We need a stacking post rack for customers who store goods that can't carry weight on top: bagged parts, castings in light crates, half-full pallets. They stand outdoors on concrete all year and get moved by ordinary forklifts. Each rack takes 1,500 kg spread over its deck, either loose goods or one 1200 x 800 pallet to EN 13698-1 that a truck slides in. Loads are up to 900 mm tall, pallet included. Customers will stack four high, every rack full, and the goods below must carry nothing. Forks need 100 mm of height under the rack. A driver who sets a rack down 25 mm off the post tops below should still see it find its place. Marked bays limit the footprint to 1,450 x 1,300 mm.

Empties travel back by lorry, so whatever stands tall has to come out of the way by hand, without tools. One person does that all day, so no single lift in that job over 6 kg. What's left gets lifted by two people: 50 kg at most, and eight of them in a pile no higher than 2.4 m. We want fifteen years outdoors without repainting.

Plan on 5,000 sets a year. A set is two racks that stack one on the other; whatever a taller stack needs beyond that is ordered separately. We're a general metalwork firm: sawing, machining, turning, presswork, sheet and tube bending, laser cutting, robot and hand welding, with the usual steel stockholders and outside foundries, moulders, painters and platers.

# The design

**What the stack puts on one post**

The bottom rack decides most of this. Allow 47 kg for a base and 18 kg for its four posts. Three full racks and the posts between them then weigh about 4,680 kg, so each bottom post takes 4,680 x 9.81 / 4 = 11.5 kN. With the bottom deck's own load added, each floor foot takes about 15.3 kN. One deck carries 14.7 kN. "Spread evenly" won't always be true, so I also take a narrow crate that stands only on the middle of the deck. I want 1.5 on yield in the tubes.

**Where the posts can stand**

My first thought is four posts outside the pallet's corners. With 50 mm of room at each end, a 70 mm socket and a 170 mm foot, that makes 1,200 + 100 + 70 + 170 = 1,540 mm, over the 1,450 mm bay. So the posts stand beside the pallet, and it enters at an end. Across the rack, 800 + 100 + 70 asks for at least 970 mm between post centres. Along it there is room for 1,110 mm, but a rack turned by 90 degrees would then sit 70 mm off its posts both ways. It would only perch on its rims, and a full one could slip off. So the posts stand 1,030 mm apart both ways, and a turned rack seats like any other. The pallet overhangs the end rails by 70 mm at each end and finishes level with the feet. The base measures 1,200 x 1,200 mm over its feet, so two piles fit abreast on a lorry.

Fixed posts would spoil the return load. Hinged posts would stay on the base, and two people would then lift 47 + 18 = 65 kg, over the 50 kg limit. Loose posts in open sockets need no pins or latches, and weight holds them.

**Post and socket**

The post is plain S235 tube, 60 x 2.5 mm and 1,200 mm long. It weighs 4.3 kg, or about 4.5 kg with zinc; a 4 mm wall would make it 6.6 kg and break the 6 kg limit. Once seated, it holds the next rack's feet 1,015 mm above the deck's mesh. That leaves 115 mm over the tallest load, enough to lift a pallet clear while the rack above stays put.

The socket is 70 x 3 mm tube. Its 64 mm bore leaves 2 mm a side before zinc, and two coats of under 0.1 mm take little of that. The play lets a post lean. In a 250 mm socket the top moves 4/250 x 1,200 - 2 = 17 mm; in a 200 mm socket it would be 22 mm. A 300 mm socket would put eight empties at 2.49 m, so 250 mm it is. A shallow ring is turned 12 mm below the mouth.

The worst post leans and is loaded on its rim. Direct stress is 11,500 / 452 = 25 MPa. The rim offset adds 11,500 x 28.75 / 6,230 = 53 MPa, and the lean adds 11,500 x 0.016 x 950 / 6,230 = 28 MPa. That is 106 MPa against 235. As a free cantilever above the socket it would buckle at about 105 kN, nine times its load. With every pallet hard against the sockets on one side, the posts there take 13.2 kN, or 122 MPa, and the floor feet 17.6 kN.

**A foot that finds the post**

A plain tube foot with the socket's bore would catch a post only 2 mm off centre. I use a pressed bell, mouth down, with a flat crown. About 5 mm up inside its rounded mouth, the wall is 65 mm from the axis, so a post of 30 mm radius can be 35 mm off and still enter. The crown's flat is 62 mm across, which leaves the post 1 mm a side before the curve starts. The crown is also the floor of the socket above, so each post stands in line with the next and the decks hang off that line.

The foot is 4 mm S235, 170 mm across and 52 mm high. At 40,000 a year it is worth press tools: blank, draw, trim, pierce. Drawing asks for easy bends, so the inside radii are 8 mm, two thicknesses, and the wall opens toward the mouth. When empties are piled, the socket tops enter the bells by about 47 mm. The pitch is then 255 mm, and eight bases stand 302 + 7 x 255 = 2,087 mm. Without that nesting they would reach 2,416 mm.

**The deck**

A 2 mm sheet deck would bring the base to about 52 kg, so I use an open grid. Cross bars alone, spanning 1,000 mm between side rails, would see about 670 MPa under a pallet's three runners. Two bearers, 145 mm either side of the centre line, cut that span to 340 and 260 mm. Four lines of 20 x 20 x 2 mm tube then suffice: if the end rails took nothing, each bar would carry 14,700 / 12, or about 1,200 N, and 1,200 x 340 / 4 / 725 = 141 MPa.

The grid's openings are up to 190 x 340 mm, and a small bag of parts would drop through. A welded mesh covers them: 6 mm wires run lengthwise over the bars, and 4 mm wires cross on top. At 50 mm pitch both ways they leave no opening wider than 48 mm. Goods spread over the deck put 0.735 N on each millimetre of a long wire. The bars stand 200 mm apart to keep its spans short. The longest, from the last bar to the end rail, gives 0.735 x 206² x 0.105 / 21.2 = 154 MPa, just inside my margin. That holds for the inner wires only. The cross wires end free, 5 mm above the side rails, so each outermost long wire carries at least 75 mm of deck instead of 50. That is 231 MPa or more, which is at yield. The panel needs one more 6 mm wire at each side, 910 mm long and 510 mm from the centre line, which lies on the side rail under the cross wires' ends and is welded to it. The outermost long wire then carries 55 mm of deck, or 170 MPa: under yield, but past my margin. So the panel's wire must also have a yield of at least 170 x 1.5 = 255 MPa. The mesh weighs 6.3 kg before zinc, and 6.7 kg with the two side wires.

Rails and bearers are 70 x 30 mm tube on edge, with their tops 180 mm above the floor. That leaves 110 mm for forks. Under the narrow crate each bearer takes 7.35 kN along its length. That gives 119 MPa at mid-span, and about 136 MPa at the nearest vent holes, with a 2.5 mm wall. The end rails carry both bearers: 3,675 N x 370 mm = 1.36 kNm. In a 2.5 mm wall that is 175 MPa, short of my margin; in 4 mm it is 123 MPa. So only the end rails get 4 mm.

Side and end rails meet round sockets, so their ends are milled 3 mm deep to the socket's 35 mm radius, which closes the weld root. Bearers and bars meet flat walls and are simply sawn square. A 4 mm gusset, stamped from strip, ties the two rails at each corner. Its clipped tip stays 7 mm off the socket.

**Zinc in, air out**

Paint can't reach the inside of these tubes, so everything is hot-dip galvanized: at least 55 micrometres on walls up to 3 mm, and 70 on the 4 mm pieces and the mesh. A sealed tube can burst in the bath, so every hollow is open at both ends. Each rail and bearer has 12 mm holes near its ends, high in one wall and in the floor. At each bar, 10 mm holes join the bores, and 20 mm ports open them through the side rail's outer face. The crown has a 20 mm drain, which later lets rain out too. Rain that runs down outside a seated post can only seep out under its end.

Nothing is bought but stock tube, strip, mesh panels welded to size, weld wire and the dip.

**Putting it together**

Each socket is centred on its foot and welded round. The four corner units stand in the jig first, and the deck is laid between them from the middle outward: middle bars, bearers, outer bars, side rails, end rails. The corner units are pushed up against the rails, so no piece is forced into a closed gap. Gussets go in last. Then the base is welded on alternating sides and checked across its diagonals. The mesh is laid on top and welded to the bars, bearers and end rails, and the whole is dipped and cleared of zinc runs. The user drops in the posts and sets the next base on them.

**Check against the brief**

- 1,500 kg a deck, four high: under weight alone the posts pass, at 122 MPa against 157. Wind and a truck's knock are not in that sum and must be worked out before release. The bars, bearers and end rails pass at the spans above. The mesh's outermost long wires don't until the side wires and the stronger wire are in. With the pallet hard against the sockets on one side, that side rail takes about 950 N from each of four bars, 0.60 kNm in all, or some 95 MPa at its holes. The bell under 17.6 kN and the welds are to be proof-loaded.
- Loose goods: nothing wider than the mesh's 48 mm drops through. The full 1,500 kg spread out to the side rails is not met until the mesh has both changes.
- Pallet: met, 80 mm a side.
- Load height 900 mm: met, 1,015 mm under the feet.
- Fork height 100 mm: met, 110 mm less about 4 mm of sag.
- Landing 25 mm off the post tops: 35 mm by geometry, less 2 mm of play, as an unloaded post rights itself on its square end. Sliding home on zinc is to be tested.
- Footprint: met, 1,200 x 1,200 mm.
- Loose piece under 6 kg, no tools: met, 4.5 kg.
- Base under 50 kg: met by the sum, about 47.5 kg galvanized, mesh and side wires included. Zinc and tube tolerances can eat the rest, so the first bases must be weighed.
- Eight empties under 2.4 m: met, 2.09 m.
- Fifteen years: at 2 micrometres lost a year, the thinner 55 last 27 years on open faces. In a C4 yard (ISO 9223), at up to 4.2, they last 13, so the buyer must say where the racks will stand; for a C4 yard the dip must leave at least 15 x 4.2 = 63 micrometres. Post ends and crowns rub and can stay wet, and goods rub the mesh, so wear and rust there are to be tested.
- 5,000 sets a year: the processes suit it; capacity is not costed. A set is two bases and four posts, so four high takes two sets and four more posts.

Some weak spots stay open. A tier can stand 18 mm off the one below, and only weight keeps it from lifting, so the wind sum must cover light loads and leaning posts. The full 1,500 kg on one line across the middle of the two bearers would take them past yield, to about 237 MPa, so the rating is for spread loads only. A long wire of the mesh yields under about 120 N at one point, so a crate on narrow runners must stand across the bars, not between them. Whether customers can keep to that is a question for the buyer; if not, the mesh needs thicker wires, and the base has only about 2.5 kg to spare for them. The model doesn't have the mesh's two side wires or its stronger wire yet; they must be in before release. The vents sit a little below the roofs of the bores, so the base must be dipped on a steep slant.

design.py (build123d, millimetres) builds the pieces and their assembly, and ends with product, the parts list, where each made piece names the folder of its shop programs. Its other words: bodies: what moves as one, the first standing still; joins: how the copies of a body hold; joints: a tree, each at 0 in the pose drawn; after: joints that move first; holds_by: the pair that keeps a setting, or hand, or load; loose: taken away before the rest moves; stops: copies that meet at the end of a range; order: each copy with the way it comes from, and how far; show: about six seconds of the product at work; comes_out: pulls right out; carries: the load of its use; yearly: how many are made in a year; spec: the ratings, loads, sizes and flows of such a product.

FILE: design.py
"""Galvanized stacking post rack: two welded bases and four loose posts."""
from math import sqrt

from build123d import *


MATERIAL = "mild steel S235"

# Posts and sockets
SPAN_X, SPAN_Y = 1030, 1030  # between post centres, square so that a rack turned by 90 degrees seats; a 1200 x 800 EN 13698-1 pallet enters at an end, with 80 a side to the sockets
POST_D, POST_WALL, POST_L = 60, 2.5, 1200
SOCKET_D, SOCKET_L = 70, 250
SOCKET_WALL = 3  # bore 64: 2 a side round the 60 post tube, before the zinc
RING_R, RING_DEEP, RING_DROP = 20, 0.5, 12  # shallow hollow round the socket, below its mouth

# Bell foot
FOOT_D, FOOT_H, FOOT_T = 170, 52, 4
DOME_R = 70  # outside
FOOT_BEND = 8  # inside radius at crown and rim
CROWN_D = POST_D + 2  # the flat that lands on a post: the dome centres the post on it
FOOT_DRAIN = 20  # lets zinc and rain out of the socket

# Deck
DECK_Z = 180
RAIL_W, RAIL_H, RAIL_R = 30, 70, 4
RAIL_WALL = 2.5  # side rails and bearers
END_WALL, END_R = 4, 6  # the end rails carry both bearers
COPE = 3  # depth of the hollow in which a rail's end takes the socket
BEARER_Y = 145
BAR, BAR_R, BAR_PITCH, BAR_LINES = 20, 3, 200, 4
BAR_WALL = 2
GUSSET_LEG, GUSSET_CLIP, GUSSET_R = 100, 30, 2
GUSSET_T = 4
LONG_WIRE, CROSS_WIRE, WIRE_BITE = 6, 4, 1  # the mesh's wires sink into each other where they are welded
MESH_PITCH, MESH_LINES, MESH_L = 50, 19, 1040  # the same both ways; a cross wire lies over each line of bars

# Holes for the zinc bath
PORT_D, PORT_DROP = 20, 20  # in the side rail's outer wall, below the deck
DRAIN_D, DRAIN_IN = 10, 10  # low at the side rail's ends
VENT_D, VENT_DROP = 10, 13  # level with the floor of each cross bar's bore
END_HOLE_D, END_HOLE_IN = 12, 20  # at each end of a rail or bearer: an air hole in one wall and a sump hole in the floor
AIR_DROP = 18  # just under the gusset

DOME_DROP = sqrt((DOME_R - FOOT_BEND - FOOT_T) ** 2 - (CROWN_D / 2) ** 2) - (FOOT_H - FOOT_BEND - FOOT_T)  # the dome's centre below the floor
SIDE_L, END_L = SPAN_X - SOCKET_D + 2 * COPE, SPAN_Y - SOCKET_D + 2 * COPE
BEARER_L = SPAN_X - RAIL_W
OUTER_BAR_L, MIDDLE_BAR_L = SPAN_Y / 2 - BEARER_Y - RAIL_W, 2 * BEARER_Y - RAIL_W
BAR_XS = [(i - (BAR_LINES - 1) / 2) * BAR_PITCH for i in range(BAR_LINES)]
TIER = POST_L + FOOT_T  # a post stands on the crown of one foot and carries the crown of the next


def round_tube(d, wall, length):
    with BuildPart() as tube:
        with BuildSketch():
            Circle(d / 2)
            Circle(d / 2 - wall, mode=Mode.SUBTRACT)
        extrude(amount=length)
    return tube.part


def box_tube(w, h, wall, r, length):
    """Along x, centred, with its top face at z = 0."""
    with BuildPart() as tube:
        with BuildSketch(Plane.YZ), Locations((0, -h / 2)):
            RectangleRounded(w, h, r)
            RectangleRounded(w - 2 * wall, h - 2 * wall, r - wall, mode=Mode.SUBTRACT)
        extrude(amount=length / 2, both=True)
    return tube.part


def vented_rail(length, wall, r):
    """Rail tube that is open at both ends: high in its +y wall for air, and in its floor for zinc and rain."""
    pitch = length - 2 * END_HOLE_IN
    with BuildPart() as rail:
        add(box_tube(RAIL_W, RAIL_H, wall, r, length))
        with BuildSketch(Plane.XZ), Locations((0, -AIR_DROP)), GridLocations(pitch, 0, 2, 1):
            Circle(END_HOLE_D / 2)
        extrude(amount=-RAIL_W, mode=Mode.SUBTRACT)
        with BuildSketch(Plane.XY.offset(-RAIL_H)), GridLocations(pitch, 0, 2, 1):
            Circle(END_HOLE_D / 2)
        extrude(amount=RAIL_H / 2, mode=Mode.SUBTRACT)
    return rail.part


def coped_rail(length, wall, r):
    """Vented rail whose ends lie close round the sockets, for the weld."""
    with BuildPart() as rail:
        add(vented_rail(length, wall, r))
        with BuildSketch(), GridLocations(length - 2 * COPE + SOCKET_D, 0, 2, 1):
            Circle(SOCKET_D / 2)
        extrude(amount=-RAIL_H, mode=Mode.SUBTRACT)
    return rail.part


def make_post():
    return round_tube(POST_D, POST_WALL, POST_L)


def make_socket():
    with BuildPart() as socket:
        add(round_tube(SOCKET_D, SOCKET_WALL, SOCKET_L))
        with BuildSketch(Plane.XZ), Locations((SOCKET_D / 2 - RING_DEEP + RING_R, SOCKET_L - RING_DROP)):
            Circle(RING_R)
        revolve(axis=Axis.Z, mode=Mode.SUBTRACT)
    return socket.part


def foot_form(inset, rim_r, depth):
    """Half section of all that lies under the foot's skin, `inset` below its upper face, down to -depth."""
    dome, crown_z, rim_z = DOME_R - inset, FOOT_H - inset, FOOT_T - inset
    crown, skirt = [(sqrt(dome**2 - (z + DOME_DROP) ** 2), z) for z in (crown_z, rim_z)]
    with BuildSketch() as form:
        with BuildLine():
            Polyline(crown, (0, crown_z), (0, -depth), (rim_r, -depth), (rim_r, rim_z), skirt)
            RadiusArc(crown, skirt, dome)
        make_face()
        fillet(form.vertices().sort_by_distance(crown)[0], FOOT_BEND + FOOT_T - inset)
        fillet(form.vertices().sort_by_distance(skirt)[0], FOOT_BEND + inset)
    return form.sketch


def make_foot():
    with BuildPart() as foot:
        with BuildSketch(Plane.XZ):
            add(foot_form(0, FOOT_D / 2, FOOT_T))
            add(foot_form(FOOT_T, FOOT_D / 2, FOOT_T), mode=Mode.SUBTRACT)
        revolve(axis=Axis.Z)
        Hole(FOOT_DRAIN / 2)
    return foot.part


def make_side_rail():
    """The outer face looks to -y."""
    with BuildPart() as rail:
        add(coped_rail(SIDE_L, RAIL_WALL, RAIL_R))
        with BuildSketch(Plane.XZ):
            with Locations([(x, -PORT_DROP) for x in BAR_XS]):
                Circle(PORT_D / 2)
            with Locations((0, DRAIN_IN - RAIL_H)), GridLocations(SIDE_L - 2 * DRAIN_IN, 0, 2, 1):
                Circle(DRAIN_D / 2)
        extrude(amount=RAIL_W, mode=Mode.SUBTRACT)
        with BuildSketch(Plane.XZ), Locations([(x, -VENT_DROP) for x in BAR_XS]):
            Circle(VENT_D / 2)
        extrude(amount=-RAIL_W, mode=Mode.SUBTRACT)
    return rail.part


def make_end_rail():
    """The outer face looks to -y."""
    return coped_rail(END_L, END_WALL, END_R)


def make_bearer():
    with BuildPart() as bearer:
        add(vented_rail(BEARER_L, RAIL_WALL, RAIL_R))
        with BuildSketch(Plane.XZ), Locations([(x, -VENT_DROP) for x in BAR_XS]):
            Circle(VENT_D / 2)
        extrude(amount=RAIL_W, both=True, mode=Mode.SUBTRACT)
    return bearer.part


def make_outer_bar():
    return box_tube(BAR, BAR, BAR_WALL, BAR_R, OUTER_BAR_L)


def make_middle_bar():
    return box_tube(BAR, BAR, BAR_WALL, BAR_R, MIDDLE_BAR_L)


GUSSET_OUTLINE = [(GUSSET_CLIP, 0), (GUSSET_LEG, 0), (0, GUSSET_LEG), (0, GUSSET_CLIP)]


def make_gusset():
    """Its legs lie on x and y; the clipped tip clears the socket and lets the zinc run off."""
    with BuildPart() as gusset:
        with BuildSketch() as outline:
            Polygon(*GUSSET_OUTLINE, align=None)
            fillet(outline.vertices(), GUSSET_R)
        extrude(amount=GUSSET_T)
    return gusset.part


def make_mesh():
    """Its long wires lie on the bars and end rails at z = 0; the cross wires lie on top of them."""
    with BuildPart() as mesh:
        with BuildSketch(Plane.YZ.offset(-MESH_L / 2)), Locations((0, LONG_WIRE / 2)), GridLocations(MESH_PITCH, 0, MESH_LINES, 1):
            Circle(LONG_WIRE / 2)
        extrude(amount=MESH_L)
        with BuildSketch(Plane.XZ.offset(-MESH_L / 2)), Locations((0, LONG_WIRE - WIRE_BITE + CROSS_WIRE / 2)), GridLocations(MESH_PITCH, 0, MESH_LINES, 1):
            Circle(CROSS_WIRE / 2)
        extrude(amount=MESH_L)
    return mesh.part


CORNERS = [(-1, -1), (1, -1), (1, 1), (-1, 1)]
AXES = [Pos(i * SPAN_X / 2, j * SPAN_Y / 2) for i, j in CORNERS]
BASES = [Pos(Z=0), Pos(Z=TIER)]
DECKS = [base * Pos(Z=DECK_Z) for base in BASES]
GUSSETS = [Pos(i * (SPAN_X - RAIL_W) / 2, j * (SPAN_Y - RAIL_W) / 2, -END_R - GUSSET_T) * Rot(Z=90 * k) for k, (i, j) in enumerate(CORNERS)]
OUTER_BAR_Y = (SPAN_Y / 2 + BEARER_Y) / 2

if __name__ == "__main__":
    foot, socket, post, gusset = make_foot(), make_socket(), make_post(), make_gusset()
    side_rail, end_rail, bearer = make_side_rail(), make_end_rail(), make_bearer()
    outer_bar, middle_bar, mesh = make_outer_bar(), make_middle_bar(), make_mesh()
    assembly = Compound(children=[
        *[base * axis * foot for base in BASES for axis in AXES],  # Foot
        *[base * axis * Pos(Z=FOOT_H) * socket for base in BASES for axis in AXES],  # Socket
        *[deck * Rot(Z=a) * Pos(Y=-SPAN_Y / 2) * side_rail for deck in DECKS for a in (0, 180)],  # Side rail
        *[deck * Rot(Z=a) * Pos(Y=-SPAN_X / 2) * end_rail for deck in DECKS for a in (-90, 90)],  # End rail
        *[deck * Pos(Y=j * BEARER_Y) * bearer for deck in DECKS for j in (-1, 1)],  # Bearer
        *[deck * Pos(x, j * OUTER_BAR_Y) * Rot(Z=90) * outer_bar for deck in DECKS for j in (-1, 1) for x in BAR_XS],  # Outer bar
        *[deck * Pos(X=x) * Rot(Z=90) * middle_bar for deck in DECKS for x in BAR_XS],  # Middle bar
        *[deck * place * gusset for deck in DECKS for place in GUSSETS],  # Gusset
        *[deck * mesh for deck in DECKS],  # Mesh
        *[axis * Pos(Z=FOOT_H) * post for axis in AXES],  # Post
    ])

PER_BASE = {"Foot": 4, "Socket": 4, "Side rail": 2, "End rail": 2, "Bearer": 2, "Outer bar": 2 * BAR_LINES, "Middle bar": BAR_LINES, "Gusset": 4, "Mesh": 1}
UP = [0, 0, 1]
RATING = 14700  # newtons on each deck: 1,500 kg of loose goods, or on a 1200 x 800 pallet that lies lengthwise between the posts
BAR_SHARE = 1200  # newtons on one cross bar under that load
STACKED = 11500  # newtons on each bottom post from three loaded racks above it
LEAN = (SOCKET_D - 2 * SOCKET_WALL - POST_D) / SOCKET_L  # slope of a post at the end of its play
LIFT, PULL = 450, 300  # a forklift raises the upper base; a hand draws a post


def copies(tier, *pieces):
    """The names of these pieces' copies in the lower (0) or upper (1) base."""
    return [f"{piece}-{tier * PER_BASE[piece] + n + 1}" for piece in pieces for n in range(PER_BASE[piece])]


def welds(tier):
    """MIG welds of one base."""
    feet, sockets, sides, ends, bearers, outer, middle, gussets, [mesh] = (copies(tier, piece) for piece in PER_BASE)
    pairs = [*zip(feet, sockets), *[(bearer, end) for bearer in bearers for end in ends]]
    for (i, j), socket, gusset in zip(CORNERS, sockets, gussets):
        pairs += [(piece, rail) for piece in (socket, gusset) for rail in (sides[j > 0], ends[i > 0])]
    pairs += [(bar, rails[n // BAR_LINES]) for n, bar in enumerate(outer) for rails in (sides, bearers)]
    pairs += [(bar, bearer) for bar in middle for bearer in bearers]
    pairs += [(mesh, piece) for piece in ends + bearers + outer + middle]
    return [[a, b, "weld"] for a, b in pairs]


def jig_steps(tier):
    """The deck is laid in the welding jig from the middle outward, each piece clamped to the last, so that none has to enter a closed gap."""
    pieces = ["Foot", "Socket", "Middle bar", "Bearer", "Outer bar", "Side rail", "End rail", "Gusset", "Mesh"]
    return [{"put": copies(tier, piece), "from": UP, "travel": SOCKET_L} for piece in pieces]


POSTS = [f"Post-{n + 1}" for n in range(len(CORNERS))]
PULLS = [f"pull {n + 1}" for n in range(len(CORNERS))]

product = {
    "name": "Stacking post rack",
    "yearly": 5000,
    "pieces": {name: {"folder": name.lower().replace(" ", "_"), "material": MATERIAL, "finish": "zinc steel"} for name in [*PER_BASE, "Post"]},
    "bodies": {"lower base": copies(0, *PER_BASE), "upper base": copies(1, *PER_BASE), **{post.lower(): [post] for post in POSTS}},
    "joins": welds(0) + welds(1),  # the beads are left undrawn
    "joints": [
        {"name": "lift", "type": "slide", "on": "lower base", "moves": "upper base", "at": [0, 0, TIER], "axis": UP, "range": [0, LIFT], "loose": True},
        # Nothing latches a post: it drops back onto its seat when let go. It is also free to turn and to lean within its play
        *[{"name": pull, "type": "slide", "on": "lower base", "moves": post.lower(), "at": [*(axis * Pos(Z=FOOT_H)).position], "axis": UP,
           "range": [0, PULL], "comes_out": True, "holds_by": "hand", "after": {"lift": LIFT}} for pull, post, axis in zip(PULLS, POSTS, AXES)],
    ],
    "stops": [{"joint": "lift", "at": 0, "between": ["Foot-5", "Post-1"]},  # all four crowns land together
              *[{"joint": pull, "at": 0, "between": [post, foot]} for pull, post, foot in zip(PULLS, POSTS, copies(0, "Foot"))]],
    "order": [
        *jig_steps(0),
        {"group": "upper base", "steps": jig_steps(1)},
        # Both bases and the posts are galvanized before the user puts them together.
        {"put": POSTS, "from": UP, "travel": PULL},
        {"put": ["@upper base"], "from": UP, "travel": LIFT},
    ],
    "show": [
        {"move": {"lift": LIFT}, "seconds": 1.5},
        {"move": dict.fromkeys(PULLS, PULL), "seconds": 1.5},
        {"move": dict.fromkeys(PULLS, 0), "seconds": 1.5},
        {"move": {"lift": 0}, "seconds": 1.5},
    ],
    "carries": [
        {"on": copies(0, "Bearer"), "newtons": RATING},  # the worst case: a narrow crate that stands on the bearers alone
        {"on": copies(1, "Side rail", "End rail", "Bearer"), "newtons": RATING},  # goods spread over the deck
    ],
    "spec": {
        "size": [SPAN_X + FOOT_D, SPAN_Y + FOOT_D, TIER + FOOT_H + SOCKET_L],
        "loads": [
            {"on": "Post-1", "newtons": STACKED, "way": [LEAN, 0, -1], "at": [(POST_D - POST_WALL - SPAN_X) / 2, -SPAN_Y / 2, FOOT_H + POST_L]},
            {"on": "Outer bar-2", "newtons": BAR_SHARE, "way": [0, 0, -1], "at": [BAR_XS[1], -OUTER_BAR_Y, DECK_Z]},
        ],
    },
}
